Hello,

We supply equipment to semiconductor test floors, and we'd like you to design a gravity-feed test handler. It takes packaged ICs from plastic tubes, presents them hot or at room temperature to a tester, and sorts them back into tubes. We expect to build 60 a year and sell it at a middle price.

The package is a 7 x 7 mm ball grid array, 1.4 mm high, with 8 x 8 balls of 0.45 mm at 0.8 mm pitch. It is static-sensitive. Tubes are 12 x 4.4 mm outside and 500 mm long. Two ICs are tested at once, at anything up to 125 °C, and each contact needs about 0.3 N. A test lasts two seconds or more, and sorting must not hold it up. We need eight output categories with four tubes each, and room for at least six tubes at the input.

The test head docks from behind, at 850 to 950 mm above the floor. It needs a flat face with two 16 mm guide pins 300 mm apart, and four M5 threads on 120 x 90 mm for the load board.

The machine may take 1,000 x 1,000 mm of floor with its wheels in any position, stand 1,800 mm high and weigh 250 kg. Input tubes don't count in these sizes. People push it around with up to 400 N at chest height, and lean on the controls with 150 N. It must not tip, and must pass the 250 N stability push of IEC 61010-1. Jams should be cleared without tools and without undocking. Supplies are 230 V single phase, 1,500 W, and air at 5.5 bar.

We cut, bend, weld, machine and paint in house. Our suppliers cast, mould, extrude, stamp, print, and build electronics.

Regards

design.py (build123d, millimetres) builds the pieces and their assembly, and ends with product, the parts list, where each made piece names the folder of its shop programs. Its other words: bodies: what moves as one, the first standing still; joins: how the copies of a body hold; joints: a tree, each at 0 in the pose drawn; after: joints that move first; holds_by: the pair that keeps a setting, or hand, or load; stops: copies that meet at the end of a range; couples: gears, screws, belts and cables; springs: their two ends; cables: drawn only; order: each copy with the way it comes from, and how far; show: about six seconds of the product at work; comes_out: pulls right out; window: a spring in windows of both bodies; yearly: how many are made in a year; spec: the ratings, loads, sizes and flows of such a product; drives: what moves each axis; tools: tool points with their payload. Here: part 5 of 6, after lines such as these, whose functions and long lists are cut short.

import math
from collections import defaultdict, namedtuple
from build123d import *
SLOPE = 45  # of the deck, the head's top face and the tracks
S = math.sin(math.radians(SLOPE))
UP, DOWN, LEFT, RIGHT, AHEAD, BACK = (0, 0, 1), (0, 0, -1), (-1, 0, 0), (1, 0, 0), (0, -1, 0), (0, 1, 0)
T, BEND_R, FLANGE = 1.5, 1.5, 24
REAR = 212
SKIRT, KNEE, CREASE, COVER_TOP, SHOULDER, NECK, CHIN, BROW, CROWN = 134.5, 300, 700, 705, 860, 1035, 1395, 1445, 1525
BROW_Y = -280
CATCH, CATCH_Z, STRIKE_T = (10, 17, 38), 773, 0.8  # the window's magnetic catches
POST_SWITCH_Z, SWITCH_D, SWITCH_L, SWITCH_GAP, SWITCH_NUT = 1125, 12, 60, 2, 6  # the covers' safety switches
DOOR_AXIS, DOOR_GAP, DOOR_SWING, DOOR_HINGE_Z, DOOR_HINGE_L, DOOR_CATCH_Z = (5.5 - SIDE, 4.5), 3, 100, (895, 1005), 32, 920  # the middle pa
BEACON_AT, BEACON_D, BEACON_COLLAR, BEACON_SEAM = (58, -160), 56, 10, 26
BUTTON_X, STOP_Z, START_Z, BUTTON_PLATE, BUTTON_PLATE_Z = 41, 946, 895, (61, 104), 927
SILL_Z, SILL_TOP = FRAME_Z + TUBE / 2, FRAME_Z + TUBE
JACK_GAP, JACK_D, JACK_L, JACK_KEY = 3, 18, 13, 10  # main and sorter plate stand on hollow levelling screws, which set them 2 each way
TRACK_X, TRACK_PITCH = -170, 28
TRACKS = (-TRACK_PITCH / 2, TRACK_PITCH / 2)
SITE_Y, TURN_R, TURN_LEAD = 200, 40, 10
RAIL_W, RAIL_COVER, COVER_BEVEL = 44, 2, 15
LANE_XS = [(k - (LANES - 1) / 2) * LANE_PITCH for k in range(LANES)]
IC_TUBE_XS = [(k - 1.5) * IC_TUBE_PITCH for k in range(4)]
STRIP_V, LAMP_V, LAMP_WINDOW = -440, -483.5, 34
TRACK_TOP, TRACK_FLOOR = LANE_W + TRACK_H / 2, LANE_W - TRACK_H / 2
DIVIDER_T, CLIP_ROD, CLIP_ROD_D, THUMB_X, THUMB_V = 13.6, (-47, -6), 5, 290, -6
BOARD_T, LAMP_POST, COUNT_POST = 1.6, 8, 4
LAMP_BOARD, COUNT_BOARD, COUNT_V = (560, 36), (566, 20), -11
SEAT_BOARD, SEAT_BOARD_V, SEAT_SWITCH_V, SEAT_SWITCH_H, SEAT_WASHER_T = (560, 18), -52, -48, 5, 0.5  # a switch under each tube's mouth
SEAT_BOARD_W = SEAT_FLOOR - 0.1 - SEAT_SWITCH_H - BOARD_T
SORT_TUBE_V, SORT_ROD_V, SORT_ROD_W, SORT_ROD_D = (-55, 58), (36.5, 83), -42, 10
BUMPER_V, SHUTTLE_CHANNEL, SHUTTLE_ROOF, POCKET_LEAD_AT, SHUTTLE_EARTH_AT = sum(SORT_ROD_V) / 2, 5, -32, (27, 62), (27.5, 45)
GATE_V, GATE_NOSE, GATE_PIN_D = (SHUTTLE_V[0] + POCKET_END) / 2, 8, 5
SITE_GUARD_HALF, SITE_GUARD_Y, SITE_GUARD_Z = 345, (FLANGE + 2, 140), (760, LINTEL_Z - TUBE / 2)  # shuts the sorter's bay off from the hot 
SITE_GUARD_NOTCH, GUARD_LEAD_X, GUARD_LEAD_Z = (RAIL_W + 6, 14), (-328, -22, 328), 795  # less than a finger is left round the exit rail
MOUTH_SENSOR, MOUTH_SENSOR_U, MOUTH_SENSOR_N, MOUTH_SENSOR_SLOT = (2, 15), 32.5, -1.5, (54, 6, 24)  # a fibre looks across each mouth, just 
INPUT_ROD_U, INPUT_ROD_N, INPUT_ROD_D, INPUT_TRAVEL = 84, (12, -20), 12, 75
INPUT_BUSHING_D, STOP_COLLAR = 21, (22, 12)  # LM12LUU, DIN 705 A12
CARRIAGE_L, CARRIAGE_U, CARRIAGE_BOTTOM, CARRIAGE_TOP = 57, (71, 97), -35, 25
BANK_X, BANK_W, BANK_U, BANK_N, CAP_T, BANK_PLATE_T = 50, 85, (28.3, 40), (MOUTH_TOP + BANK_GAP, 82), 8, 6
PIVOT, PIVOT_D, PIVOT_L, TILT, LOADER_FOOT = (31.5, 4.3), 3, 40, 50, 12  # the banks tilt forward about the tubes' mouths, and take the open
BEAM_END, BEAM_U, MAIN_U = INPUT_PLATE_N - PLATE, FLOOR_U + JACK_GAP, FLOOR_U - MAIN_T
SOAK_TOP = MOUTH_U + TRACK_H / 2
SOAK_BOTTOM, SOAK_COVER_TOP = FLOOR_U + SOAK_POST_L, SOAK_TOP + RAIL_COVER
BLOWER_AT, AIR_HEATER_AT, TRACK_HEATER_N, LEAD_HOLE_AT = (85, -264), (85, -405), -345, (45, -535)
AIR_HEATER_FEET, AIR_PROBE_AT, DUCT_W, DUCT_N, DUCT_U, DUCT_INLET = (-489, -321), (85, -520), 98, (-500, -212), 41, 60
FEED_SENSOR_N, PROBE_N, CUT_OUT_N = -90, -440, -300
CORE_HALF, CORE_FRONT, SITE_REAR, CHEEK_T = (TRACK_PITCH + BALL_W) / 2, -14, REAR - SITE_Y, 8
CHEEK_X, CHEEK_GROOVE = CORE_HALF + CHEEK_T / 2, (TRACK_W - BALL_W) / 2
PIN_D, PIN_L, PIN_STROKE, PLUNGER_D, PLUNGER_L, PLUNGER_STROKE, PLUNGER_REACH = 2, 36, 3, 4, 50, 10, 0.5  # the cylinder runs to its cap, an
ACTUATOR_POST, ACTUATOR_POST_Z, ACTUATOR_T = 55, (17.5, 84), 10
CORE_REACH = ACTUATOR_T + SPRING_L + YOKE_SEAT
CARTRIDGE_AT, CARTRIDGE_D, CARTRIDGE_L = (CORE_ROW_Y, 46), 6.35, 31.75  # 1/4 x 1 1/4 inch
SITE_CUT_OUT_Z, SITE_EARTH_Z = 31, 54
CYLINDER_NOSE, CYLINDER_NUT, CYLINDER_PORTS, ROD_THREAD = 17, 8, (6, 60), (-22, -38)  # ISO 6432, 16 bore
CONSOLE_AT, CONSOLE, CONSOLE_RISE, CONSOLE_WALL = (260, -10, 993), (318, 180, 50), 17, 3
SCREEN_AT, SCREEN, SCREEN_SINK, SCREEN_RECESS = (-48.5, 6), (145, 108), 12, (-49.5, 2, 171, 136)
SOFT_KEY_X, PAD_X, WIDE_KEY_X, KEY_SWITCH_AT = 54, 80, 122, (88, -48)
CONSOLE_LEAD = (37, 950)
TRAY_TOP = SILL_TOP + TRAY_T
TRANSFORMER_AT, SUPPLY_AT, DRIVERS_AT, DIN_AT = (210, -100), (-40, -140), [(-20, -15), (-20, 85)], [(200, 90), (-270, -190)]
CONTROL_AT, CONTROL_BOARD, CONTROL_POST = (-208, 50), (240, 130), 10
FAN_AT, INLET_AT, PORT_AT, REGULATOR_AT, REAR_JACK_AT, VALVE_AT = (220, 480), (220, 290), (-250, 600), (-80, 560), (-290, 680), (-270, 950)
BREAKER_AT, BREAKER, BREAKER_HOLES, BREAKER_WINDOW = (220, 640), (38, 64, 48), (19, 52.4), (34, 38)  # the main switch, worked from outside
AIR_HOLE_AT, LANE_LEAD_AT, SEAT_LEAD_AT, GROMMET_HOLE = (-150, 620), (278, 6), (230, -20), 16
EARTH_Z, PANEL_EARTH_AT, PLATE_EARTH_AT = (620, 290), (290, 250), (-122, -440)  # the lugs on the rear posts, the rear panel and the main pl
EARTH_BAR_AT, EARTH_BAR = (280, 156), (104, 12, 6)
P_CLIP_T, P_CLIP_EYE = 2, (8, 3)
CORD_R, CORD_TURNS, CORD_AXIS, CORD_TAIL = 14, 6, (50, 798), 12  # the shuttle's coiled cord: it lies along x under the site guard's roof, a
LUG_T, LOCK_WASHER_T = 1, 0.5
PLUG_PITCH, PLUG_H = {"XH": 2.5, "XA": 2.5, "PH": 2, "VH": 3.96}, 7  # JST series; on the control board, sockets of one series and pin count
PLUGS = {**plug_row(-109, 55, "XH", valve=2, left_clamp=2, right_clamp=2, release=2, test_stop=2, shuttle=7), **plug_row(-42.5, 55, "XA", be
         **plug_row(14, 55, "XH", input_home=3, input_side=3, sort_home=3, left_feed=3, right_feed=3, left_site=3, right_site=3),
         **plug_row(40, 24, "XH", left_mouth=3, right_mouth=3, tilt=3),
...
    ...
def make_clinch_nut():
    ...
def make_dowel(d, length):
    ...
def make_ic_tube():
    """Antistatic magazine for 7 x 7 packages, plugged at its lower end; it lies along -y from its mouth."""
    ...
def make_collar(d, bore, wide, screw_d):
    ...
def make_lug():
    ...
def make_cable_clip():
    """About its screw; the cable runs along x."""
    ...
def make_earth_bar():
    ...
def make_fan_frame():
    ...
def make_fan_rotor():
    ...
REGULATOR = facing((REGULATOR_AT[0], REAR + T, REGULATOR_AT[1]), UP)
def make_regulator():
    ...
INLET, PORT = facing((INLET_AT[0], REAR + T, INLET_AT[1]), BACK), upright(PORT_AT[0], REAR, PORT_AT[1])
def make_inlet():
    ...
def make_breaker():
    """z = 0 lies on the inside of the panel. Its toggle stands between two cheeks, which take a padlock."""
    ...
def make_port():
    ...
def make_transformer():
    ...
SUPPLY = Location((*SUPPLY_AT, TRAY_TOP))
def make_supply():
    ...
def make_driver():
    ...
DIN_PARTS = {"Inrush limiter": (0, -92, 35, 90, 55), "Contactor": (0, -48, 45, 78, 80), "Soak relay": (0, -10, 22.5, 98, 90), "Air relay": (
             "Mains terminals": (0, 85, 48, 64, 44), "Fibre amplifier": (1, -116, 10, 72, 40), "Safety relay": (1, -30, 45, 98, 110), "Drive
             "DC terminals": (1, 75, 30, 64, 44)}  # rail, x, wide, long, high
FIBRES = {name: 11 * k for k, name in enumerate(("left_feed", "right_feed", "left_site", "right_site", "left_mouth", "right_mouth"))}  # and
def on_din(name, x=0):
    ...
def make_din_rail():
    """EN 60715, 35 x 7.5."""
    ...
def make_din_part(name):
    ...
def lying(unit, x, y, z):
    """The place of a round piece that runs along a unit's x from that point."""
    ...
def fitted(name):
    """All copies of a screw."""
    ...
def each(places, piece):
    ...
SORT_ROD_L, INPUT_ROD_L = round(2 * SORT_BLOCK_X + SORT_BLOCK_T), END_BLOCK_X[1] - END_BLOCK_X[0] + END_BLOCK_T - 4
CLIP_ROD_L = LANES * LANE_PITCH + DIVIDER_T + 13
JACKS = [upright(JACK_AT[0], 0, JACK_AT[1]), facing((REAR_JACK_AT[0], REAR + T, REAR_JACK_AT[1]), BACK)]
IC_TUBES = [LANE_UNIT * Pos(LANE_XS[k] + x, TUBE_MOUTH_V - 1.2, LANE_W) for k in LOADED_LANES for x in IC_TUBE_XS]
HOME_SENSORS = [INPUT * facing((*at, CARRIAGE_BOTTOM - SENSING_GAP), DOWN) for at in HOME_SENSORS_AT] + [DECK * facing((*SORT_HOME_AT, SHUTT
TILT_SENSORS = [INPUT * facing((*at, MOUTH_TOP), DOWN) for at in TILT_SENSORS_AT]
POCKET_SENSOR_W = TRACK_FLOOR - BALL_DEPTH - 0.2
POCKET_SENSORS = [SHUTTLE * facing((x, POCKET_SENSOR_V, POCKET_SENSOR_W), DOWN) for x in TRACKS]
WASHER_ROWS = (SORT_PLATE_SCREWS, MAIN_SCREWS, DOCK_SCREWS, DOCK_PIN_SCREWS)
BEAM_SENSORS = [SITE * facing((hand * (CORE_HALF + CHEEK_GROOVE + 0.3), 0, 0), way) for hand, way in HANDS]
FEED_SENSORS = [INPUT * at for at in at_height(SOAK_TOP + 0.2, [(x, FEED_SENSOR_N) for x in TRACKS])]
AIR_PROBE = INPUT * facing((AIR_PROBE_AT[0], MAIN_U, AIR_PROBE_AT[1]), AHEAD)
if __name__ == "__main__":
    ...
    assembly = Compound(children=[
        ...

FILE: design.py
        *each([at * Pos(0, 0, -SEAT_SCREWS.grip) for at in SEAT_SCREWS.places], ring(7, 3.2, 0, SEAT_WASHER_T)),  # Nylon washer
        LANE_UNIT * make_lane_cover(),  # Lane cover-1
        LANE_UNIT * Location((0, COUNT_V, TRACK_TOP + COUNT_POST + BOARD_T), (180, 0, 0)) * make_count_board(),  # Count board-1
        *each(LANE_CLIPS, make_lane_clip()),  # Lane clip
        *each(DIVIDERS, make_lane_divider()),  # Lane divider
        lying(LANE_UNIT, -CLIP_ROD_L / 2, *CLIP_ROD) * make_dowel(CLIP_ROD_D, CLIP_ROD_L),  # Clip rod-1
        *each([lying(LANE_UNIT, x, *CLIP_ROD) for x in LANE_XS], ring(11, CLIP_ROD_D, *both(1.8))),  # Rod ring
        *each(ROD_COLLARS, make_collar(10, CLIP_ROD_D, 6, 3)),  # Rod collar
        *each(IC_TUBES, make_ic_tube()),  # IC tube
        TRAY * make_electronics_tray(),  # Electronics tray-1
        Location((*CONTROL_AT, SILL_TOP + CONTROL_POST)) * make_control_board(),  # Control board-1
        Location((*TRANSFORMER_AT, TRAY_TOP)) * make_transformer(),  # Transformer-1
        SUPPLY * make_supply(),  # Supply-1
        *each([Location((*at, TRAY_TOP)) for at in DRIVERS_AT], make_driver()),  # Stepper driver
        *each(DINS, make_din_rail()),  # DIN rail
        on_din("Inrush limiter") * make_din_part("Inrush limiter"),  # Inrush limiter-1
        on_din("Contactor") * make_din_part("Contactor"),  # Contactor-1
        on_din("Soak relay") * make_din_part("Soak relay"),  # Soak relay-1
        on_din("Air relay") * make_din_part("Air relay"),  # Air relay-1
        on_din("Site relay") * make_din_part("Site relay"),  # Site relay-1
        on_din("Mains terminals") * make_din_part("Mains terminals"),  # Mains terminals-1
        on_din("Safety relay") * make_din_part("Safety relay"),  # Safety relay-1
        on_din("Drive contactor") * make_din_part("Drive contactor"),  # Drive contactor-1
        on_din("DC terminals") * make_din_part("DC terminals"),  # DC terminals-1
        *each([on_din("Fibre amplifier", x) for x in FIBRES.values()], make_din_part("Fibre amplifier")),  # Fibre amplifier
        FAN * make_fan_frame(),  # Fan-1
        FAN * make_fan_rotor(),  # Fan rotor-1
        INLET * make_inlet(),  # Mains inlet-1
        BREAKER_PLACE * make_breaker(),  # Breaker-1
        PORT * make_port(),  # Tester port-1
        REGULATOR * make_regulator(),  # Regulator-1
        *each(LUGS, make_lug()),  # Earth lug
        *each(LUGS, ring(8, 4.3, LUG_T, LUG_T + LOCK_WASHER_T)),  # Toothed washer
        Location((*EARTH_BAR_AT, TRAY_TOP)) * make_earth_bar(),  # Earth bar-1
        *each(P_CLIPS, make_cable_clip()),  # Cable clip

        *each(FASTENERS["Clinch nut M4"], make_clinch_nut()),  # Clinch nut M4
        *each(FASTENERS["Standoff M3x4"], ring(STANDOFF_HOLE, 3, 0, COUNT_POST)),  # Standoff M3x4
        *each(FASTENERS["Standoff M3x10"], ring(STANDOFF_HOLE, 3, 0, CONTROL_POST)),  # Standoff M3x10
        *fitted("Button screw M3x5"),  # Button screw M3x5
        *fitted("Button screw M3x6"),  # Button screw M3x6
        *fitted("Button screw M3x8"),  # Button screw M3x8
        *fitted("Button screw M3x10"),  # Button screw M3x10
        *fitted("Button screw M3x12"),  # Button screw M3x12
        *fitted("Button screw M3x20"),  # Button screw M3x20
        *fitted("Button screw M4x8"),  # Button screw M4x8
        *fitted("Button screw M4x10"),  # Button screw M4x10
        *fitted("Button screw M4x16"),  # Button screw M4x16
        *fitted("Button screw M4x25"),  # Button screw M4x25
        *fitted("Button screw M5x20"),  # Button screw M5x20
        *fitted("Cap screw M3x8"),  # Cap screw M3x8
        *fitted("Cap screw M3x10"),  # Cap screw M3x10
        *fitted("Cap screw M3x12"),  # Cap screw M3x12
        *fitted("Cap screw M3x16"),  # Cap screw M3x16
        *fitted("Cap screw M3x25"),  # Cap screw M3x25
        *fitted("Cap screw M4x8"),  # Cap screw M4x8
        *fitted("Cap screw M4x12"),  # Cap screw M4x12
        *fitted("Cap screw M4x16"),  # Cap screw M4x16
        *fitted("Cap screw M4x20"),  # Cap screw M4x20
        *fitted("Cap screw M4x25"),  # Cap screw M4x25
        *fitted("Cap screw M4x50"),  # Cap screw M4x50
        *fitted("Cap screw M4x80"),  # Cap screw M4x80
        *fitted("Cap screw M5x16"),  # Cap screw M5x16
        *fitted("Cap screw M5x40"),  # Cap screw M5x40
        *fitted("Cap screw M5x45"),  # Cap screw M5x45
        *fitted("Cap screw M6x16"),  # Cap screw M6x16
        *fitted("Cap screw M8x12"),  # Cap screw M8x12
        *fitted("Cap screw M8x20"),  # Cap screw M8x20
        *fitted("Cap screw M8x60"),  # Cap screw M8x60
        *fitted("Countersunk screw M3x8"),  # Countersunk screw M3x8
        *fitted("Countersunk screw M3x16"),  # Countersunk screw M3x16
        *fitted("Countersunk screw M4x16"),  # Countersunk screw M4x16
        *fitted("Set screw M3x3"),  # Set screw M3x3
        *fitted("Set screw M3x5"),  # Set screw M3x5
        *fitted("Set screw M4x6"),  # Set screw M4x6
        *fitted("Set screw M6x6"),  # Set screw M6x6
        *fitted("Spacer stud M4x10"),  # Spacer stud M4x10
        *fitted("Tapping screw 2.9x9.5"),  # Tapping screw 2.9x9.5
        *fitted("Tapping screw 4.2x16"),  # Tapping screw 4.2x16
        *fitted("Thumb screw M4x8"),  # Thumb screw M4x8
        *fitted("Thumb screw M4x16"),  # Thumb screw M4x16
        *fitted("Thumb screw M4x20"),  # Thumb screw M4x20
        *fitted("Thumb screw M5x25"),  # Thumb screw M5x25
    ])


# ---------------------------------------------------------------- the product
BEIGE, BLACK, ANODISED, NICKEL, ALUMINIUM = "#bcb8ab paint", "#1b1b1d paint", "black anodised", "nickel", "aluminium"
STEEL, SHEET, ALLOY, STAINLESS = "mild steel S235", "steel DC01", "aluminium 6061-T6", "stainless steel 304"
RADIAL = facing((0, 0, 0), BACK)


def made(material, finish, *names, **more):
    return {name: {"folder": name.lower().replace(" ", "_"), "material": material, "finish": finish, **more} for name in names}


def bought(what, finish, grams=None, *threads, material="steel", **more):
    return {"bought": what, "finish": finish, "material": material, **({"grams": grams} if grams else {}), **({"threads": list(threads)} if threads else {}), **more}


def thread(d, z0, z1, male=True, pitch=None, at=WORLD):
    return {"male": male, "d": d, "pitch": pitch or PITCH[d], "from": spot(at, 0, 0, z0), "to": spot(at, 0, 0, z1)}


def holes_for(row, place, depth, count=None):
    """The tapped holes of a bought piece that a row of screws goes into."""
    return [thread(row.d, -row.grip, -row.grip - depth, False, at=at) for at in seen([row], place)[:count]]


def screw_entry(kind, d, length):
    standard = {CAP: "ISO4762 M", BUTTON: "ISO7380 M", SUNK: "ISO10642 M", GRUB: "ISO4026 M", TAPPING: "TAPPING "}
    if kind in standard:
        return {"bought": f"{standard[kind]}{d}x{length}"}
    if kind == THUMB:
        return bought(f"knurled thumb screw M{d} x {length}", "stainless steel", None, thread(d, 0, -length), material="stainless steel")
    return bought(f"stainless hexagon spacer M{d} x {length}, male and female", "stainless steel", None, thread(d, 0, -6), thread(d, length, length - 8, False), material="stainless steel")


def copies(name, count, first=1):
    return [f"{name}-{k}" for k in range(first, first + count)]


def one(*names):
    return [f"{name}-1" for name in names]


def put(names, way=None, travel=None, **more):
    step = {"put": [names] if isinstance(names, str) else list(names), **more}
    return [{**step, **({"from": list(way)} if way else {}), **({"travel": travel} if travel else {})}]


def path(names, *moves):
    """Put in along several straight moves (way, distance), listed from its place outward."""
    return put(names, path=[[distance * k for k in way] for way, distance in moves])


def drive(*rows):
    return [step for row in rows for step in put(row.names, tuple(row.places[0].z_axis.direction), row.length + 2)]


def group(name, *steps):
    return [{"group": name, "steps": [step for some in steps for step in some]}]


def nuts_of(sheet):
    """The sheet, with its clinch nuts and standoffs pressed in."""
    return put(sheet) + [step for names, way in PRESSED[sheet] for step in put(names, way, 12)]


def earthed(k, way):
    """An earth lug, with its washer and screw."""
    return put(f"Earth lug-{k}", way, 20) + put(f"Toothed washer-{k}", way, 20) + drive(EARTH_SCREWS[k - 1])


def washered(row):
    """Screws, each on its wide washer."""
    first = 1 + sum(len(other.names) for other in WASHER_ROWS[:WASHER_ROWS.index(row)])
    return put(copies("Wide washer", len(row.names), first), tuple(row.places[0].z_axis.direction), 20) + drive(row)


def panel(name, way, travel, *more):
    return group(name, nuts_of(f"{name}-1"), *more) + put(f"@{name}", way, travel)


FEED_STOPS = [BANK_X + x + TRACKS[0] for x in IC_TUBE_XS]  # of the carriage: the left bank's tubes over the left track, the innermost first
ESCAPEMENT_COPIES = [["Clamp arm-1", "Track pin-1"], ["Clamp arm-2", "Track pin-2"], ["Pin yoke-1", *copies("Track pin", 2, 3)], ["Pin yoke-2", *copies("Track pin", 2, 5)]]
DOWEL_SEATS = copies("Lane foot", 2) * 2 + one("Exit post") * 4
DIN_COPIES = [(name, f"DIN rail-{rail + 1}") for piece, (rail, *_) in DIN_PARTS.items() for name in copies(piece, len(FIBRES) if piece == "Fibre amplifier" else 1)]
BOLTS = ("left bolt", "right bolt")
FRAME_WELDS = [(f"{a}-{i}", f"{b}-{k}") for a, i, b, k in
               [("Cross sill", i, "Sill", k) for i in (1, 2, 3) for k in (1, 2)] + [("Caster plate", i, "Sill", 2 - i % 2) for i in (1, 2, 3, 4)]
               + [pair for k in (1, 2) for pair in (("Stub", k, "Sill", k), ("Apron tube", 1, "Stub", k), ("Slope rail", k, "Stub", k), ("Beam cap", k, "Head beam", k))]
               + [(tube, i, "Slope rail", k) for tube in ("Deck tube", "Sorter tube") for i in (1, 2) for k in (1, 2)]
               + [pair for k, hand in ((1, "Left"), (2, "Right")) for pair in ((f"{hand} rear post", 1, "Sill", k), (f"{hand} rear post", 1, "Slope rail", k), (f"{hand} rear post", 1, "Rear tube", 1),
                                                                               (f"{hand} front post", 1, "Slope rail", k), (f"{hand} front post", 1, "Lintel", 1))]
               + [("Tower rear post", 1, "Rear tube", 1), ("Tower front post", 1, "Lintel", 1)]
               + [(f"{hand} {end} post", 1, "Head beam", k) for k, hand in ((1, "Left"), (2, "Tower")) for end in ("front", "rear")]]

# ---------------------------------------------------------------- cables and hoses
MAINS, LOW_VOLTS, SIGNAL, HOT, EARTH, AIR, FIBRE = "black rubber", "#8a2020 plastic", "#77797c plastic", "#d9d4c4 plastic", "#7fa82e plastic", "#2f8f9a plastic", "stainless steel"
RISER_Y, FAN_OUT_Z = 160, (430, 260)  # the loom runs down between the sorter plate and the rear tube, and spreads over the tray
SHELF_Z, DOORWAY_Z = SITE_GUARD_Z[1] + 8, NECK - 20  # leads pass the site under and over the hands' way from its door


def cable(d, finish, *corners, body="frame"):
    """A lead on one body, straight from corner to corner, with each corner rounded."""
    corners = [Vector(point) for point in corners]
    runs = [b - a for a, b in zip(corners, corners[1:])]
    ways, shares = [run.normalized() for run in runs], [0.95] + [0.48] * (len(runs) - 2) + [0.95]
    through = [(corners[0], ways[0])]
    for k in range(1, len(runs)):
        reach = min(6 * d * math.tan(math.radians(ways[k - 1].get_angle(ways[k])) / 2) + 1, *(shares[i] * runs[i].length for i in (k - 1, k)))
        through += [(corners[k] - ways[k - 1] * reach, ways[k - 1]), (corners[k] + ways[k] * reach, ways[k])]
    return {"d": d, "finish": finish, "through": [[body, tuple(point), tuple(way)] for point, way in through + [(corners[-1], ways[-1])]]}


def on(unit, *points):
    return [spot(unit, *point) for point in points]


def plug(name):
    x, y, *_ = PLUGS[name]
    return CONTROL_AT[0] + x, CONTROL_AT[1] + y, SILL_TOP + CONTROL_POST + BOARD_T + PLUG_H


def terminal(name, side, x=0):
    long, high = DIN_PARTS[name][3:]
    return spot(on_din(name, x), 0, side * (long / 2 + 22) / 2, 0.65 * high)


def driver_plug(k, x):
    return DRIVERS_AT[k][0] + x, DRIVERS_AT[k][1] + 42, TRAY_TOP + 26


def supply_terminal(y):
    return spot(SUPPLY, 100, y, 22)


def drop(end):
    """Comes down onto a plug or terminal."""
    return (*end[:2], end[2] + FAN_OUT_Z[1] - TRAY_TOP), end


def down_to(end, *corners):
    """From the last of these corners back to the loom, and down it."""
    x, y, z = corners[-1]
    return *corners, *([(x, RISER_Y, z)] if abs(y - RISER_Y) > 1 else []), (x, RISER_Y, FAN_OUT_Z[0]), *drop(end)


def down_the_head(x, u, n):
    """Along the track from that point of the input, to the loom."""
    return on(INPUT, (x, u, n), (x, u, u - (RISER_Y - BROW_Y) / S))


def by_the_shelf(x, y, z, aside):
    """From that point beside the actuators down to the site guard's roof, and so far along it."""
    return (x, y, z), (x, y + 12, z - 14), (x, y + 12, SHELF_Z), (x + aside, y + 12, SHELF_Z)


def through_guard(k, aside=0):
    return grid([GUARD_LEAD_X[k] + aside], (SITE_GUARD_Y[1] - 20, RISER_Y), [GUARD_LEAD_Z])


def spliced(first, second):
    """One lead that lies on two bodies."""
    return {**first, "through": first["through"] + second["through"]}


def hop(d, finish, a, b, z):
    return cable(d, finish, a, (*a[:2], z), (*b[:2], z), b)


def earth_terminal(k, rise=0):
    return EARTH_BAR_AT[0] + 12 * (k - 3), EARTH_BAR_AT[1], TRAY_TOP + EARTH_BAR[2] + rise


def through_clip(k, body):
    """Through the eye of a P-clip."""
    return [[body, spot(P_CLIPS[k], x, *P_CLIP_EYE), tuple(-P_CLIPS[k].x_axis.direction)] for x in (4, -4)]


def coiled_cord():
    """From the clip under the roof to the shuttle's, in quarter turns; the coils open as the shuttle runs out, and draw the slack up again."""
    (y, z), (start, end) = CORD_AXIS, (spot(at, 0, *P_CLIP_EYE)[0] for at in P_CLIPS)
    sweep = 360 * CORD_TURNS + 180 - SLOPE  # from the top of the first turn until it heads into the deck
    lead = (end + CORD_TAIL - start) / sweep
    points = []
    for angle in (*range(0, sweep, 90), sweep):
        sin, cos = math.sin(math.radians(angle)), math.cos(math.radians(angle))
        way = Vector(math.degrees(lead), -CORD_R * cos, -CORD_R * sin).normalized()
        points.append(["frame" if angle < sweep else "shuttle", (start + lead * angle, y - CORD_R * sin, z + CORD_R * cos), tuple(way)])
    return points


def out_of_chamber(x, n, u, drop):
    """From that height down through the grommet, so far off its middle."""
    return on(INPUT, *grid([LEAD_HOLE_AT[0] + x], (u, MAIN_U - drop), [LEAD_HOLE_AT[1] + n]))


def key_plug(name, out=0):
    return spot(CONSOLE_FACE, *KEY_PLUGS[name], KEY_BOARD_Z - PLUG_H - out)


INLET_Y = REAR + T - 55
BREAKER_ENDS = [on(BREAKER_PLACE, (x, y, BREAKER[2]), (x, y, REAR - 125)) for x, y in ((9, 20), (-9, -20))]  # line and load
DOOR_LEAD_X = DOOR_AXIS[0] + 17
CARTRIDGE_LEADS = [(CARTRIDGE_AT[0], z) for z in both(1.2, CARTRIDGE_AT[1])]
LUG_ENDS = [spot(at, -16, 0, 2) for at in LUGS]

# Rails
#   230 V 4.7 A: inlet, main switch with 8 A breaker, inrush limiter (23 A peak; the breaker bears 113), 1500 VA isolating transformer, fused terminals;
#     the secondary's neutral is bonded to the earth bar, so a fault to earth blows a fuse.
#     From there the 24 V supply (4 A fuse), and by the heat contactor three zones, each with its own fuse, solid-state relay and Pt100, for 125 C at most:
#     track (400 W, 2 A, 150 C cut-out), air (250 W, 1.6 A, its own 200 C thermostat and thermal fuse) and site (100 W, 0.63 A, 150 C cut-out).
#   Earth: from the inlet to the bar on the tray, and from there to the frame, the rear panel, the main plate, the site's core and, by a core of its cord, the shuttle.
#   24 V 13 A from the supply, always on: control board (4 A fuse) with sensors, fibre amplifiers, beacon, heater relays and monitor 1.5 A;
#     by 2 A fuses fan 0.1 A, safety relay with both contactors' coils 0.6 A.
#   24 V behind a 2 A fuse and the heat contactor's fourth pole: blower 0.8 A.
#   24 V behind the drive contactor: sort driver 2.8 A, input driver 1.5 A (both good for 4.2 A), solenoids and valve 1.6 A.
#   5 V 1 A from the control board's converter: logic, key, lamp, count and seat boards.
# The safety relay reads two channels of each guard, and both contactors' mirror contacts. The stop button and the switches of lid, rear cover and site door drop both
#   contactors; the window's switch drops the drives only, so the soak is kept behind the site guard. After that, or a loss of mains, nothing is live until the start key is turned and let go.
# Steppers: four cores from their drivers, which take step, direction and enable from the board. Solenoids, gates, valve, beacon and heater relays: one
#   low-side switch each (1.6 A). Home, pocket and cylinder sensors, fibre amplifiers and probes: one input each; the two tilt sensors, in parallel, share one.
#   Each has the plug of its name in PLUGS.
# Tester: each site has its own start, end and three bin lines, through optocouplers.
CABLES = [
    # Mains and earth
    cable(8, MAINS, (INLET_AT[0], INLET_Y, INLET_AT[1]), (INLET_AT[0], 125, INLET_AT[1]), (BREAKER_ENDS[0][1][0], 125, FAN_OUT_Z[0]), *BREAKER_ENDS[0][::-1]),
    cable(8, MAINS, *BREAKER_ENDS[1], (BREAKER_ENDS[1][1][0], 125, FAN_OUT_Z[0]), *drop(terminal("Inrush limiter", 1))),
    cable(3, EARTH, (INLET_AT[0] + 10, INLET_Y, INLET_AT[1]), (INLET_AT[0] + 10, 140, INLET_AT[1]), earth_terminal(0, 45), earth_terminal(0)),
    cable(3, EARTH, LUG_ENDS[5], (250, *LUG_ENDS[5][1:]), (250, 180, PANEL_EARTH_AT[1]), earth_terminal(1, 45), earth_terminal(1)),
    cable(3, EARTH, LUG_ENDS[1], (LUG_ENDS[1][0], EARTH_BAR_AT[1], EARTH_Z[1]), earth_terminal(6, 45), earth_terminal(6)),
    hop(3, EARTH, terminal("Mains terminals", 1, 18), earth_terminal(4), 240),
    cable(3, EARTH, LUG_ENDS[2], *down_the_head(PLATE_EARTH_AT[0], MAIN_U - 2, -500), (TRACK_X + PLATE_EARTH_AT[0], RISER_Y, FAN_OUT_Z[0]), earth_terminal(2, 160), earth_terminal(2)),
    cable(2.5, EARTH, LUG_ENDS[3], *on(SITE, (-32, CORE_FRONT - 6, SITE_EARTH_Z), (-32, RISER_Y - SITE_Y, SITE_EARTH_Z)), (TRACK_X - 32, RISER_Y, FAN_OUT_Z[0]), earth_terminal(3, 175), earth_terminal(3)),
    cable(2, EARTH, spot(P_CLIPS[0], 12, *P_CLIP_EYE), *through_guard(1, 3.5), (GUARD_LEAD_X[1] + 3.5, RISER_Y, FAN_OUT_Z[0]), earth_terminal(5, 190), earth_terminal(5)),  # the two ends of the cord's bonding core
    cable(2, EARTH, LUG_ENDS[4], *on(SHUTTLE, (SHUTTLE_EARTH_AT[0], 29, 2), (-24, 34, 2)), spot(P_CLIPS[1], -7, *P_CLIP_EYE), body="shuttle"),
    cable(2, EARTH, *on(JACKS[0], (0, 0, -18), (0, 0, -32)), (GUARD_LEAD_X[0], 45, GUARD_LEAD_Z), *through_guard(0), (GUARD_LEAD_X[0], RISER_Y, EARTH_Z[0]), LUG_ENDS[0]),
    cable(2, EARTH, *on(JACKS[1], (0, 0, -18), (0, 0, -40)), (-335, 168, EARTH_Z[0]), LUG_ENDS[0]),
    hop(7, MAINS, terminal("Inrush limiter", -1), (TRANSFORMER_AT[0] - 30, TRANSFORMER_AT[1] + 50, TRAY_TOP + 80), 305),
    hop(7, MAINS, (TRANSFORMER_AT[0] + 30, TRANSFORMER_AT[1] + 50, TRAY_TOP + 80), terminal("Mains terminals", -1, 10), 305),
    hop(6, MAINS, terminal("Mains terminals", -1), supply_terminal(-35), 330),
    hop(6, MAINS, terminal("Mains terminals", -1, -10), terminal("Contactor", -1, 15), 320),
    *[hop(5, MAINS, terminal("Contactor", 1, x), terminal(relay, 1, 6), z) for relay, x, z in (("Soak relay", 0, 275), ("Air relay", -7, 285), ("Site relay", -14, 295))],
    # Heaters
    cable(5, HOT, *down_to(terminal("Soak relay", -1), *on(INPUT, (6, 40, CUT_OUT_N - 5), (18, 48, -350), (28, 48, -490)), *out_of_chamber(2.3, 1.6, 48, 46), (0, 56, DOORWAY_Z))),
    cable(4, HOT, *on(INPUT, (-8, 42, CUT_OUT_N), (-40, 42, CUT_OUT_N), (-40, SOAK_BOTTOM - 2, CUT_OUT_N), (-19, SOAK_BOTTOM - 2, CUT_OUT_N))),
    cable(4, HOT, *down_to(terminal("Air relay", -1), spot(INPUT, AIR_HEATER_AT[0] - 4, 23, AIR_HEATER_FEET[0] - 15), *out_of_chamber(0, -3.3, 23, 38), (-8, 64, DOORWAY_Z))),

    cable(4, HOT, *down_to(terminal("Site relay", -1), *on(SITE, (8, -21, SITE_CUT_OUT_Z), (36, RISER_Y - SITE_Y, SITE_CUT_OUT_Z)))),
    cable(2, HOT, *on(SITE, (6, -21, SITE_CUT_OUT_Z + 5), (50, -21, SITE_CUT_OUT_Z + 5), (50, *CARTRIDGE_LEADS[0]), (CARTRIDGE_L / 2, *CARTRIDGE_LEADS[0]))),
    cable(2, HOT, *down_to(terminal("Mains terminals", 1, -10), *on(SITE, (CARTRIDGE_L / 2, *CARTRIDGE_LEADS[1]), (42, *CARTRIDGE_LEADS[1])))),
    # 24 V
    hop(5, LOW_VOLTS, supply_terminal(10), terminal("Drive contactor", 1, 15), 290),
    hop(4, LOW_VOLTS, supply_terminal(-10), terminal("DC terminals", 1), 275),
    hop(4, LOW_VOLTS, supply_terminal(30), plug("supply"), 270),
    hop(4, LOW_VOLTS, terminal("Drive contactor", 1, -15), plug("contactor"), 280),
    *[hop(4, LOW_VOLTS, terminal("Drive contactor", 1, x), driver_plug(k, 30), 300) for k, x in enumerate((5, -5))],
    cable(4, LOW_VOLTS, *on(FAN, (60, -45, 12), (95, -45, 12)), (100, 0, 380), *drop(terminal("DC terminals", 1, 10))),
    hop(4, LOW_VOLTS, terminal("DC terminals", 1, -10), terminal("Contactor", -1, 5), 345),
    cable(4, LOW_VOLTS, *down_to(terminal("Contactor", 1, 15), *on(INPUT, (BLOWER_AT[0], -36, BLOWER_AT[1] - 34), (BLOWER_AT[0], -36, -450)), (8, 40, DOORWAY_Z))),
    # Stop circuit
    hop(4, LOW_VOLTS, terminal("DC terminals", -1), terminal("Safety relay", -1, 8), 305),
    hop(4, LOW_VOLTS, terminal("Safety relay", -1, 16), terminal("Drive contactor", -1), 280),
    hop(4, LOW_VOLTS, terminal("Safety relay", 1, 16), terminal("Contactor", -1, -15), 335),
    spliced(cable(5, LOW_VOLTS, (BUTTON_X, 30, STOP_Z + 10.5), (BUTTON_X, 14, NECK - 10), (DOOR_LEAD_X, 14, NECK - 10), (DOOR_LEAD_X, 14, NECK - 45), body="door"),  # it twists along the door's hinges
            cable(5, LOW_VOLTS, *down_to(terminal("Safety relay", 1, 8), (DOOR_LEAD_X, 24, SHOULDER + 40), (DOOR_LEAD_X, 32, SHOULDER + 12), (-332, 36, SHOULDER + 12)))),
    cable(4, LOW_VOLTS, (BUTTON_X - 10.5, 30, STOP_Z), (BUTTON_X - 30, 30, STOP_Z), (BUTTON_X - 30, 30, START_Z), (BUTTON_X - 10.5, 30, START_Z), body="door"),
    cable(4, LOW_VOLTS, *down_to(terminal("Safety relay", 1), *on(CATCHES[1], (0, CATCH[1], 0), (0, 45, 0)), (GUARD_LEAD_X[2], 60, GUARD_LEAD_Z), *through_guard(2))),
    cable(4, LOW_VOLTS, *down_to(terminal("Safety relay", 1, -8), *on(CATCHES[2], (0, CATCH[1], 0), (0, 42, 0)), (78, 44, SHOULDER + 5), (30, 44, SHOULDER + 5))),
    cable(4, LOW_VOLTS, *down_to(terminal("Safety relay", -1, -8), *on(COVER_SWITCHES[0], (0, 0, SWITCH_L), (0, 0, 110)), *down_the_head(-168, 20, -200))),
    cable(4, LOW_VOLTS, *down_to(terminal("Safety relay", -1, -16), *on(COVER_SWITCHES[1], (0, 0, SWITCH_L), (0, 0, 85)), (-310, RISER_Y - 30, 1090), (-310, RISER_Y, 1060))),
    # Drives
    *[hop(3, SIGNAL, plug(name), driver_plug(k, -30), 250) for k, name in enumerate(("input_step", "sort_step"))],
    cable(6, MAINS, *down_to(driver_plug(0, 0), *on(INPUT_STEPPER, (0, 27, -33), (0, 60, -33)), *on(INPUT, (-135, 140, -200)), *down_the_head(-160, 20, -400))),
    cable(7, MAINS, *on(SORT_STEPPER, (0, 34.2, -49), (0, 270, -49)), (12, 168, FAN_OUT_Z[0]), *drop(driver_plug(1, 0))),
    *[cable(4, SIGNAL, *down_to(plug(name.replace(" ", "_")), spot(at, math.copysign(10, reach), 0, 30), *by_the_shelf(*spot(at, reach, 0, 30), aside)))
      for name, at, reach, aside in zip(ESCAPEMENTS, SOLENOIDS, (-26, 22, 30, -28), (-38, 26, 38, -38))],
    cable(4, SIGNAL, *down_to(plug("valve"), (VALVE_AT[0] - 55, REAR - 9, VALVE_AT[1]), (-338, REAR - 9, VALVE_AT[1]))),
    cable(4, SIGNAL, *down_to(plug("shuttle"), *on(P_CLIPS[0], (4, *P_CLIP_EYE), (24, *P_CLIP_EYE)), *through_guard(1))),
    {"d": 4, "finish": "black plastic", "through": [*through_clip(0, "frame"), *coiled_cord(), *through_clip(1, "shuttle"),
                                           ["shuttle", spot(GATES[0], -6.3, 1.5, P_CLIP_EYE[1]), (0.3, -0.67, -0.67)]]},  # coiled polyurethane cord: 650 between its clips, which stand 320 apart at most
    {"d": 4, "finish": SIGNAL, "through": [["shuttle", spot(SHUTTLE, x, GATE_V, 8), RIGHT] for x in both(TRACK_PITCH / 2 - 6.5)]},
    *[cable(2, SIGNAL, *on(at, (0, 0, 20), (0, 0, 27)), *on(SHUTTLE, *grid(POCKET_LEAD_AT[:1], [POCKET_LEAD_AT[1] + aside], (POCKET_SENSOR_W - 27, 8))),
            spot(GATES[1], 4.5 - aside, 4.5 + aside, 15), body="shuttle") for at, aside in zip(POCKET_SENSORS, both(1.1)[::-1])],  # to the cord's spare cores
    cable(4, SIGNAL, *down_to(plug("beacon"), (*BEACON_AT, CROWN - 5), *on(INPUT, (BEACON_AT[0] - TRACK_X, 110, -59.4), (200, 110, -250)), *down_the_head(198, 20, -500))),
    *[hop(4, SIGNAL, plug(name), terminal(relay, 1, -6), 360) for name, relay in (("soak_heater", "Soak relay"), ("air_heater", "Air relay"), ("site_heater", "Site relay"))],
    # Sensors
    *[cable(3, SIGNAL, *down_to(plug(name), *on(at, (0, 0, 35), (0, 0, reach)), spot(INPUT, x, HOME_SENSORS_AT[0][1], CARRIAGE_BOTTOM - reach), *down_the_head(x, 20, -200)))
      for name, at, reach, x in zip(("input_home", "input_side"), HOME_SENSORS, (76, 68), (-150, -155))],
    cable(3, SIGNAL, *on(HOME_SENSORS[2], (0, 0, 35), (0, 0, 75)), (SORT_HOME_AT[0], RISER_Y, FAN_OUT_Z[0]), *drop(plug("sort_home"))),
    *[cable(2.5, FIBRE, *down_to(terminal("Fibre amplifier", -1, FIBRES[name]), *on(at, (0, 0, 14), (0, 0, rise)), *on(INPUT, (x, SOAK_TOP + rise, FEED_SENSOR_N)), *down_the_head(x, 20, -200)))
      for name, at, x, rise in zip(("left_feed", "right_feed"), FEED_SENSORS, (-142, -134), (32, 42))],
    *[cable(2, FIBRE, *down_to(terminal("Fibre amplifier", -1, FIBRES[name]), spot(at, 0, 0, MOUTH_SENSOR[1]),
                               *on(INPUT, (x, 59, MOUTH_SENSOR_N), (x, 59, -22), (x, 41, -32), (x, 41, n), (aside, 41, n)), *down_the_head(aside, 20, -200)))
      for name, at, x, n, aside in zip(("left_mouth", "right_mouth"), MOUTH_SENSORS, TRACKS, (-62, -68), (-130, -126))],
    cable(3, SIGNAL, *on(TILT_SENSORS[1], (0, 0, 30), (0, 0, 76)), *on(INPUT, (22, 50, -76), (-22, 50, -76)), *on(TILT_SENSORS[0], (1.6, 0, 76), (1.6, 0, 30))),
    cable(3, SIGNAL, *down_to(plug("tilt"), *on(TILT_SENSORS[0], (-1.6, 0, 30), (-1.6, 0, 56), (-114, 0, 76)), *down_the_head(-146, 20, -200))),
    *[cable(2.5, FIBRE, *down_to(terminal("Fibre amplifier", -1, FIBRES[name]), *on(at, (0, 0, 20), (0, 0, 36)))) for name, at in zip(("left_site", "right_site"), BEAM_SENSORS)],
    *[hop(3, SIGNAL, terminal("Fibre amplifier", 1, x), plug(name), 255) for name, x in FIBRES.items()],
    cable(3, SIGNAL, *down_to(plug("cylinder"), *on(CYLINDER, (10, 0, 35), (26, 0, 35)), *by_the_shelf(*spot(CYLINDER, 44, 0, 15), 34))),
    cable(3, HOT, *down_to(plug("soak_probe"), *on(INPUT, (0, SOAK_COVER_TOP + 5, PROBE_N - 4), (0, SOAK_COVER_TOP + 5, PROBE_N - 30), (20, 38, -505)), *out_of_chamber(-3.3, 1, 38, 31), (-15, 70, DOORWAY_Z))),
    cable(3, HOT, *down_to(plug("air_probe"), *on(AIR_PROBE, (0, 0, 8), (0, 0, 35)), (-21, 60, DOORWAY_Z))),
    cable(2.5, HOT, *down_to(plug("site_probe"), *on(SITE, (2.8, -19, 2.8), (22, -22, 18), (30, RISER_Y - SITE_Y, 18)))),
    # Boards and tester
    cable(3, SIGNAL, *on(LANE_UNIT, (LAMP_PLUG_X + 3, LAMP_V, -5.8), (294, LAMP_V, -5.8), (294, LAMP_V, -70)), (200, -200, 350), (-100, -60, 350), *drop(plug("lamps"))),
    cable(3, SIGNAL, *on(LANE_UNIT, (COUNT_PLUG_X, COUNT_V + 9, -10), (COUNT_PLUG_X, 12, -10)), *on(DECK, (LANE_LEAD_AT[0], 10, -10), (*LANE_LEAD_AT, -150)), (100, 60, FAN_OUT_Z[0]), *drop(plug("counters"))),
    cable(3, SIGNAL, *on(LANE_UNIT, (SEAT_PLUG_X + 2, SEAT_BOARD_V, SEAT_BOARD_W - 1.6)), *on(DECK, (SEAT_LEAD_AT[0], SEAT_BOARD_V, SEAT_BOARD_W - 1.6), (SEAT_LEAD_AT[0], SEAT_LEAD_AT[1], -46), (*SEAT_LEAD_AT, -150)),
          (90, 50, FAN_OUT_Z[0]), *drop(plug("seats"))),
    *[cable(4, SIGNAL, *on(PORT, (x, 0, 12), (x, 0, 90)), (PORT_AT[0] + x, 122, FAN_OUT_Z[0]), *drop(plug(name))) for name, x in zip(("left_tester", "right_tester"), both(8))],
    cable(6, SIGNAL, *down_to(plug("console"), key_plug("console"), key_plug("console", 80), (368, CONSOLE_LEAD[0], 935), (165, CONSOLE_LEAD[0], 935), (128, *CONSOLE_LEAD), (66, *CONSOLE_LEAD),
                              (66, CONSOLE_LEAD[0], 870), (18, CONSOLE_LEAD[0], 870))),
    cable(4, SIGNAL, key_plug("monitor"), key_plug("monitor", 60), *on(CONSOLE_FACE, (SCREEN_AT[0] + 57, 25, -29))),
    cable(2.5, SIGNAL, key_plug("mode"), key_plug("mode", 40), *on(CONSOLE_FACE, (*KEY_SWITCH_AT, -8.6), (*KEY_SWITCH_AT, CONSOLE[2] - 38))),
    # Air at 5.5 bar: regulator, valve, both ends of the cylinder
    cable(6, AIR, (VALVE_AT[0], REAR - 9, VALVE_AT[1] - 24), (VALVE_AT[0], REAR - 9, 835), (VALVE_AT[0], RISER_Y, 835), (VALVE_AT[0], RISER_Y, 740), (AIR_HOLE_AT[0], 185, 690), (AIR_HOLE_AT[0], 185, AIR_HOLE_AT[1]),
          (AIR_HOLE_AT[0], REAR + T + 20, AIR_HOLE_AT[1]), (AIR_HOLE_AT[0], REAR + T + 20, REGULATOR_AT[1]), spot(REGULATOR, -36, 20, 0)),
    *[cable(4, AIR, (x, REAR - 9, VALVE_AT[1] + 24), (x, REAR - 9, 1000), (x, port[1], 1000), (x, *port[1:]), port) for x, port in zip(both(6, VALVE_AT[0]), on(CYLINDER, *grid([-20], [0], CYLINDER_PORTS[::-1])))],
]

product = {
    "name": "Gravity-feed IC test handler",
    "yearly": 60,
    "pieces": {
        **made(STEEL, BEIGE, "Sill", "Cross sill", "Stub", "Apron tube", "Rear tube", "Lintel", "Slope rail", "Left rear post", "Right rear post", "Tower rear post", "Left front post",
               "Right front post", "Tower front post", "Head beam", "Deck tube", "Sorter tube", "Caster plate", "Beam cap"),
        **made(SHEET, BEIGE, "Left side cover", "Right side cover", "Left cheek", "Right cheek", "Apron", "Deck", "Fascia", "Shoulder cover", "Rear panel", "Left panel", "Tower panel", "Middle panel",
               "Head cover", "Upper hood", "Lower hood", "Top cover", "Input lid", "Rear cover", "Console bracket", "Console case"),
        **made(SHEET, "#3c3f42 paint", "Tube pan", "Site guard"),
        **made("galvanised steel DX51D", "zinc steel", "Electronics tray", "Strike", "Switch bracket"),
        **made(ALLOY, BEIGE, "Push handle"),
        **made(ALLOY, ANODISED, "Button plate", "Input plate", "End block", "Input carriage", "Bank plate", "Tube bank", "Bank keeper", "Recess guard", "Sorter plate", "Rod block", "Exit post", "Lane foot"),
        **made(ALLOY, ANODISED, "Shuttle"),  # the pockets' floor and the earth lug's seat are masked, so that the ICs slide on earthed metal
        **made(ALLOY, NICKEL, "Bank cap", "Bank key", "Mouth plate", "Soak rail", "Site core", "Exit rail", "Lane bar"),
        **made(ALLOY, ALUMINIUM, "Docking plate", "Actuator plate", "Pin yoke", "Clamp arm", "Plunger yoke", "Sort idler", "Sort idler spacer", "Input idler spacer", "Mouth post", "Lid post",
               "Input belt clamp", "Sort belt clamp", "Shuttle pocket"),
        **made(STAINLESS, "stainless steel", "Soak cover", "Exit cover", "Lane cover", "Chamber hood", "Air duct", "Main plate"),
        **made("stainless steel 303", "stainless steel", "Soak post", "Docking pin", "Actuator post"),
        **made("stainless spring steel 301", "stainless steel", "Lane clip", "Input clip", flexible=True),
        **made("stainless steel 304", "stainless steel", "Return spring"),
        **made("phenolic laminate", "#7a4a28 plastic", "Site cheek", "Site pad"),  # a static-dissipative grade for 180 C
        **made("acetal (POM)", "black plastic", "Lane divider"),
        **made("acrylic", "clear", "Sorter window"),
        **made("acrylic", "#2a2826 plastic", "Lane window"),
        **made("PA12", "#aeaca2 paint", "Console bezel"),
        **made("silicone", "#e4e2d8 plastic", "Key mat"),
        **made("felt", "#e8e0c8 plastic", "Roof pad", "Side pad", "End pad", "Floor pad", "Rail pad"),  # aramid felt for 200 C
        **made("foam", "#a8452c plastic", "Dock gasket"),  # self-adhesive silicone sponge
        **made("FR4", "green", "Control board", "Key board", "Lamp board", "Seat board"),
        **made("FR4", "#6b4034 plastic", "Count board"),
        **{name: screw_entry(*size) for name, size in SCREW_SIZES.items()},
        "Thumb screw M4x16": bought("thumb screw M4 x 16 with a phenolic knob, 150 C", "black plastic", 4, thread(4, 0, -16), material="stainless steel"),  # on the hot site's cheeks
        "Clinch nut M4": {"bought": "CLINCH M4"}, "Standoff M3x4": {"bought": "STANDOFF M3x4"}, "Standoff M3x10": {"bought": "STANDOFF M3x10"},
        "Nut M4": {"bought": "ISO4032 M4"}, "Lock nut M5": {"bought": "ISO7040 M5"}, "Washer M5": {"bought": "ISO7089 M5"},
        "Rod nut": {"bought": "ISO4035 M6"}, "Sensor nut": {"bought": "ISO4035 M8x1"}, "Switch nut": {"bought": "ISO4035 M12x1"}, "Nylon washer": {"bought": "NYLON M3"},
        "Wide washer": bought("heavy washer DIN 7349, 5.3 x 15 x 2", "zinc steel"),
        "Levelling screw": bought(f"hollow levelling screw M{JACK_D} x 1 x {JACK_L}, with locking patch", "zinc steel", None, thread(JACK_D, 0, JACK_L, pitch=1)),
        "Cylinder nut": bought("cylinder mounting nut M16 x 1.5", "zinc steel", None, thread(16, 0, CYLINDER_NUT, False, 1.5)),
        "Shoulder screw": bought("shoulder screw 5 x 16, thread M4 x 8", "stainless steel", None, thread(4, 0, -8), material="stainless steel"),
        "Dowel": {"bought": "ISO2338 4x10"}, "Site dowel": {"bought": "ISO2338 4x20"}, "Bank pivot": {"bought": f"ISO2338 {PIVOT_D}x{PIVOT_L}"},
        "Track pin": {"bought": f"ISO2338 {PIN_D}x{PIN_L}"}, "Plunger pin": {"bought": f"ISO2338 {PLUNGER_D}x{PLUNGER_L}"},
        "Idler inner ring": {"bought": "BEARING 625"}, "Idler outer ring": {"bought": "BEARING 625"},
        "Caster head": bought("swivel caster 100 x 32, 120 kg, with brake", "zinc steel", 330),
        "Caster fork": bought("swivel caster 100 x 32, 120 kg, with brake", "zinc steel", 340),
        "Caster wheel": bought("swivel caster 100 x 32, 120 kg, with brake", "#3a3d3c rubber", 280, material="rubber"),

        "Hinge base": bought("aluminium flap hinge 165", "#c4c1b6 paint", 16, material="aluminium"),
        "Hinge leaf": bought("aluminium flap hinge 165", "#c4c1b6 paint", 36, *holes_for(PANE_SCREWS, HINGES[0], 3.2, 2), material="aluminium"),
        "Door hinge base": bought("concealed weld-on cabinet hinge 32", "zinc steel", None, *holes_for(DOOR_HINGE_SCREWS, DOOR_HINGES[0], 8, 2)),
        "Door hinge leaf": bought("concealed weld-on cabinet hinge 32", BEIGE),
        "Door switch": bought("safety door switch, two channels, 24 V, with magnetic catch 20 N", "#8a8a86 plastic", 15, material="PA6"),
        "Window catch": bought("magnetic catch 20 N", "#8a8a86 plastic", 12, material="PA6"),
        "Cover switch": bought("fail-safe inductive safety switch M12 x 1, not flush, on from 0.5 to 4 mm, two channels, 24 V", NICKEL, 30, thread(SWITCH_D, 0, SWITCH_L - 4, pitch=1)),
        "Lid latch": bought("snap-in slide latch 30 x 20 with sprung bolt", "black plastic", 5, material="PA6"),
        "Latch bolt": bought("snap-in slide latch 30 x 20 with sprung bolt", "black plastic", 2, material="PA6"),
        "Pocket pull": bought("snap-in pocket pull 100 x 36", "black plastic", 18, material="PA6"),
        "Window pull": bought("self-adhesive clear finger pull, 60 wide", "clear", material="acrylic"),
        "Sill plug": bought("ribbed plug for square tube 40 x 40 x 5", "black plastic", material="LDPE"),
        "Bank magnet": bought("pot magnet 13 x 4.5 with M3 stud, 40 N", NICKEL, None, thread(3, 0, -7)),
        "Magnet disc": bought("steel counter disc 15 x 3 for pot magnets, countersunk for M3", "zinc steel"),
        "Stop button": bought("emergency stop button 22 mm, latching, 2 NC 24 V 6 A", "#b01c28 plastic", 45, thread(22, 0, -14, pitch=1), material="PA6"),
        "Start switch": bought("key switch 22 mm, spring return, 24 V 6 A", "chrome", 70, thread(22, 0, -16, pitch=1)),
        "Mode switch": bought("key switch 16 mm, 24 V 1 A", "#55565a paint", 35, thread(16, 0, -16, pitch=1)),
        "Ring nut M22": bought("ring nut M22 x 1", "zinc steel", None, thread(22, 0, 5, False, 1)),
        "Ring nut M16": bought("ring nut M16 x 1", "zinc steel", None, thread(16, 0, 3, False, 1)),
        "Wrist jack": bought("wrist strap jack 4 mm with 1 megohm resistor", "black plastic", 6, thread(8, 0, -10, pitch=0.75), material="PA6"),
        "Jack nut": {"bought": "ISO4035 M8x0.75"},
        "Beacon base": bought("signal beacon 56 mm, 24 V 3 W, red", "black plastic", 90, thread(22, 0, -14, pitch=1), material="ABS"),
        "Beacon lens": bought("signal beacon 56 mm, 24 V 3 W, red", "#c8381c plastic", 28, material="PC"),
        "Beacon cap": bought("signal beacon 56 mm, 24 V 3 W, red", "black plastic", 15, material="ABS"),
        "Grommet": bought("rubber grommet 16 x 11", "black rubber", material="rubber"),
        "Chamber grommet": bought("silicone grommet 16 x 11 for a 6 mm wall, 200 C", "#a8452c plastic", material="silicone"),
        "Monitor": bought("open-frame monochrome monitor 7 inch, 24 V 15 W", "#161c1a plastic", 2200, material="glass"),
        "IC tube": bought("antistatic IC tube for 7 x 7 packages, 500 long", "clear", 12, material="PVC", prop=True),
        "Clip rod": bought(f"ground stainless rod {CLIP_ROD_D} h9", "stainless steel", material="stainless steel"),
        "Rod ring": bought("rubber ring 11 x 5 x 3.6", "black rubber", material="rubber"),
        "Sort rod": bought(f"hardened ground shaft {SORT_ROD_D} h6 x {SORT_ROD_L}", "chrome"),
        "Input rod": bought(f"hardened ground shaft {INPUT_ROD_D} h6 x {INPUT_ROD_L}", "chrome"),
        "Sort bushing": bought("linear ball bushing LM10LUU", "steel", 62),
        "Input bushing": bought("linear ball bushing LM12LUU", "steel", 80),
        "Bumper": bought("self-adhesive polyurethane bumper 12.7 x 3.5", "black rubber", material="rubber"),
        "Stop collar": bought("set collar DIN 705 A12", "blackened steel", None, thread(6, INPUT_ROD_D / 2, STOP_COLLAR[0] / 2, False, at=RADIAL)),
        "Rod collar": bought("set collar DIN 705 A5", "blackened steel", None, thread(3, 2.5, 5, False, at=RADIAL)),
        "Board spacer": bought("self-adhesive spacer M3 x 4.5", "white plastic", None, thread(3, 0, -4.5, False), material="PA6"),
        "Earth lug": bought("crimp ring terminal M4", "zinc steel", material="copper"),
        "Toothed washer": bought("toothed lock washer DIN 6798 A4.3", "zinc steel"),
        "Cable clip": bought("P-clip 4 for an M3 screw", "black plastic", material="PA6"),
        "Earth bar": bought("brass earth bar 12 x 6, seven terminals", "brass", material="brass"),
        "Sort motor": bought("stepper motor NEMA 23, 1.8 deg, 1.2 Nm, 24 V 2.8 A", BLACK, 520),
        "Sort rotor": bought("stepper motor NEMA 23, 1.8 deg, 1.2 Nm, 24 V 2.8 A", "steel", 200),
        "Input motor": bought("stepper motor NEMA 17, 1.8 deg, 0.4 Nm, 24 V 1.5 A", BLACK, 210, *holes_for(INPUT_MOTOR_SCREWS, INPUT_STEPPER, 5)),
        "Input rotor": bought("stepper motor NEMA 17, 1.8 deg, 0.4 Nm, 24 V 1.5 A", "steel", 70),
        "Sort pulley": bought("timing pulley T5, 20 teeth, 8 mm bore", ALUMINIUM, None, thread(4, -5.5, 1.5, False, at=seen(SORT_PULLEY_SCREW, SORT_PULLEY)[0]), material="aluminium"),
        "Input pulley": bought("timing pulley GT2, 20 teeth, 5 mm bore", ALUMINIUM, None, thread(3, -4.5, 0.5, False, at=seen(INPUT_PULLEY_SCREW, INPUT_PULLEY)[0]), material="aluminium"),
        "Input idler": bought("idler pulley GT2 on two sealed ball bearings", ALUMINIUM, material="aluminium"),
        "Input idler race": bought("idler pulley GT2 on two sealed ball bearings", "steel"),
        "Sort belt": bought("timing belt 10 T5 1350", "#2b2b2b rubber", 30, material="rubber"),
        "Input belt": bought("timing belt GT2 6 x 520", "black rubber", 5, material="rubber"),
        "Solenoid": bought("tubular pull solenoid 20 x 39, 5 N, 24 V 7 W", "zinc steel", 62, thread(12, 0, -ACTUATOR_T, pitch=1)),
        "Solenoid core": bought("tubular pull solenoid 20 x 39, 5 N, 24 V 7 W", "steel", None, thread(3, -CORE_REACH, 8 - CORE_REACH, False)),
        "Gate solenoid": bought("tubular solenoid 13 x 24 with return spring and stop pin, 24 V 4 W", "blackened steel", 18, thread(8, 0, -GATE_NOSE, pitch=0.75)),
        "Gate pin": bought("tubular solenoid 13 x 24 with return spring and stop pin, 24 V 4 W", "steel"),
        "Cylinder": bought("air cylinder ISO 6432, 16 x 10, 10 bar, with two end sensors", "stainless steel", 70, thread(16, 0, -CYLINDER_NOSE, pitch=1.5)),
        "Piston": bought("air cylinder ISO 6432, 16 x 10, 10 bar, with two end sensors", "steel", 20, thread(6, *ROD_THREAD)),
        "Home sensor": bought("inductive sensor M8 x 1, 2 mm on any metal, 24 V", NICKEL, 12, thread(8, 0, 30, pitch=1)),
        "Site sensor": bought("reflective glass-fibre head M4 with armoured fibres, 200 C", "stainless steel", None, thread(4, 0, CHEEK_T - CHEEK_GROOVE - 0.3)),
        "Feed sensor": bought("reflective glass-fibre head M4 short, with armoured fibres, 200 C", "stainless steel", None, thread(4, 0, RAIL_COVER - 0.2)),
        "Mouth sensor": bought("reflective glass-fibre head 2 x 15 with armoured fibres, 200 C", "stainless steel"),
        "Tilt sensor": bought("flush inductive sensor M8 x 1, 2 mm on any metal, 24 V, 100 C", NICKEL, 10, thread(8, 0, 26, pitch=1)),
        "Fibre amplifier": bought("fibre amplifier for a 35 mm rail, with teach-in, 24 V 1 W, NPN", "black plastic", 25, material="PC"),
        "Pocket sensor": bought("diffuse photoelectric sensor M4, range 10 mm, 24 V, NPN", "stainless steel", None, thread(4, 0, POCKET_SENSOR_W - SHUTTLE_ROOF)),
        "Air probe": bought("Pt100 screw-in air probe M4, 38 long", "stainless steel", None, thread(4, 0, -10)),
        "Track probe": bought("Pt100 screw-in probe M4", "stainless steel", None, thread(4, 0, -10)),
        "Cut-out": bought("thermal cut-out 150 C, 250 V 16 A, M4 stud", "stainless steel", 10, thread(4, 0, -10)),
        "Cartridge heater": bought("cartridge heater 6.35 x 31.75, 230 V 100 W", "stainless steel", 8),
        "Track heater": bought("mica strip heater 230 V 400 W", "stainless steel", 180),
        "Air heater": bought("finned air heater 230 V 250 W with 200 C thermostat and thermal fuse", "stainless steel", 520, *holes_for(AIR_HEATER_SCREWS, INPUT, 9), *holes_for(DUCT_SCREWS, INPUT, 9)),
        "Blower motor": bought("hot-air circulating fan motor 24 V 20 W, long shaft", "zinc steel", 480),
        "Blower rotor": bought("hot-air circulating fan motor 24 V 20 W, long shaft", "steel", 170),
        "Impeller": bought("stainless blower wheel 88 x 28, 6 mm bore", "stainless steel", 90, thread(3, -4.5, 0.5, False, at=seen(IMPELLER_SCREW, BLOWER)[0])),
        "Fan": bought("fan 120 x 25 with brushless motor, 24 V 3 W", "black plastic", 110, *holes_for(FAN_SCREWS, FAN, 8), material="PBT"),
        "Fan rotor": bought("fan 120 x 25 with brushless motor, 24 V 3 W", "black plastic", 50, material="PBT"),
        "Test socket": bought("dual spring-pin test socket for 7 x 7 ball grid arrays, 175 C", "#a5824a plastic", 30, material="PPS"),
        "Valve": bought("5/2 solenoid valve 24 V 2 W, with two adjustable exhaust throttles and silencers", ALUMINIUM, 110, material="aluminium"),
        "Regulator": bought("filter regulator G1/4 with gauge and dump valve, 10 bar", "#8c9094 paint", 320, *holes_for(REGULATOR_SCREWS, REGULATOR, 9), material="aluminium"),
        "Mains inlet": bought("filtered mains inlet C20, 250 V 16 A", "black plastic", 130, material="PA6"),
        "Tester port": bought("D-sub 25 socket", "zinc steel", 20, *holes_for(PORT_SCREWS, PORT, 5)),
        "Transformer": bought("toroidal isolating transformer 230 V 1500 VA, potted", "black plastic", 11500, thread(8, 0, 22, False)),
        "Supply": bought("power supply 24 V 320 W", ALUMINIUM, 1100, *holes_for(SUPPLY_SCREWS, SUPPLY, 8), material="aluminium"),
        "Stepper driver": bought("stepper driver 24 V 4.2 A", BLACK, 280, material="aluminium"),
        "DIN rail": bought("mounting rail 35 x 7.5", "zinc steel"),
        "Breaker": bought("two-pole main switch and circuit breaker for panel mounting, lockable, 230 V 8 A, curve D", "black plastic", 230, *holes_for(BREAKER_SCREWS, BREAKER_PLACE, 6), material="PA6"),
        "Inrush limiter": bought("inrush current limiter for a 35 mm rail, 230 V 16 A, 23 A peak, with bypass relay", "#d8d8d2 plastic", 120, material="PA6"),
        **dict.fromkeys(("Contactor", "Drive contactor"), bought("four-pole contactor 20 A with mirror contact, 24 V coil", "#55585c plastic", 480, material="PA6")),
        "Safety relay": bought("two-zone safety relay, two channels, monitored manual reset, 24 V 4 W", "#d8b820 plastic", 300, material="PA6"),
        **dict.fromkeys(("Soak relay", "Air relay", "Site relay"), bought("solid-state relay 230 V 20 A on heat sink", "black plastic", 260, material="PA6")),
        "Mains terminals": bought("terminal block, six poles, 250 V, with fuses of 4, 2, 1.6 and 0.63 A", "#8d9094 plastic", 95, material="PA6"),
        "DC terminals": bought("terminal block, five poles, for 24 V, with 2 A fuses", "#2f5f9a plastic", 55, material="PA6"),
    },
    "bodies": {
        "frame": one("Sill"),
        "carriage": one("Input carriage", "Bank pivot", "Bank magnet", "Input belt clamp") + copies("Input bushing", 2) + INPUT_CLAMP_SCREWS.names,
        "banks": one("Bank plate", "Bank key", "Magnet disc") + [name for piece in ("Tube bank", "Bank cap", "Bank keeper", "Input clip") for name in copies(piece, 2)]
        + [name for row in (BANK_SCREWS, CAP_SCREWS, KEY_THUMB, KEY_SCREW, MAGNET_DISC_SCREW) for name in row.names],
        "lid": one("Input lid") + copies("Lid latch", 2), **{name: [f"Latch bolt-{k + 1}"] for k, name in enumerate(BOLTS)},
        "input rotor": one("Input rotor", "Input pulley") + INPUT_PULLEY_SCREW[0].names, "input idler": one("Input idler"),
        **{name: [*ESCAPEMENT_COPIES[k], f"Solenoid core-{k + 1}", YOKE_SCREWS.names[k]] for k, name in enumerate(ESCAPEMENTS)},
        "plunger": one("Piston", "Plunger yoke", "Rod nut") + copies("Plunger pin", 2),
        "shuttle": one("Shuttle", "Sort belt clamp") + [name for piece in ("Shuttle pocket", "Sort bushing", "Gate solenoid", "Pocket sensor") for name in copies(piece, 2)]
        + ["Cable clip-2", "Earth lug-5", "Toothed washer-5", *POCKET_SCREWS.names, *SORT_CLAMP_SCREWS.names, *P_CLIP_SCREWS[1].names, *EARTH_SCREWS[4].names],
        "left gate": ["Gate pin-1"], "right gate": ["Gate pin-2"],
        "sort rotor": one("Sort rotor", "Sort pulley") + SORT_PULLEY_SCREW[0].names, "sort idler": one("Sort idler") + copies("Idler outer ring", 2),
        "impeller": one("Blower rotor", "Impeller") + IMPELLER_SCREW[0].names, "fan rotor": one("Fan rotor"),
        "window": one("Sorter window", "Window pull") + copies("Hinge leaf", 2) + copies("Strike", 2) + PANE_SCREWS.names,
        "door": one("Middle panel", "Lower hood", "Button plate", "Stop button", "Start switch") + copies("Ring nut M22", 2) + copies("Door hinge leaf", 2) + HOOD_SCREWS.names
        + [name for names, _ in PRESSED["Middle panel-1"] for name in names],
        **{f"{part} {k}": [f"Caster {part}-{k}"] for k in (1, 2, 3, 4) for part in ("fork", "wheel")},
    },
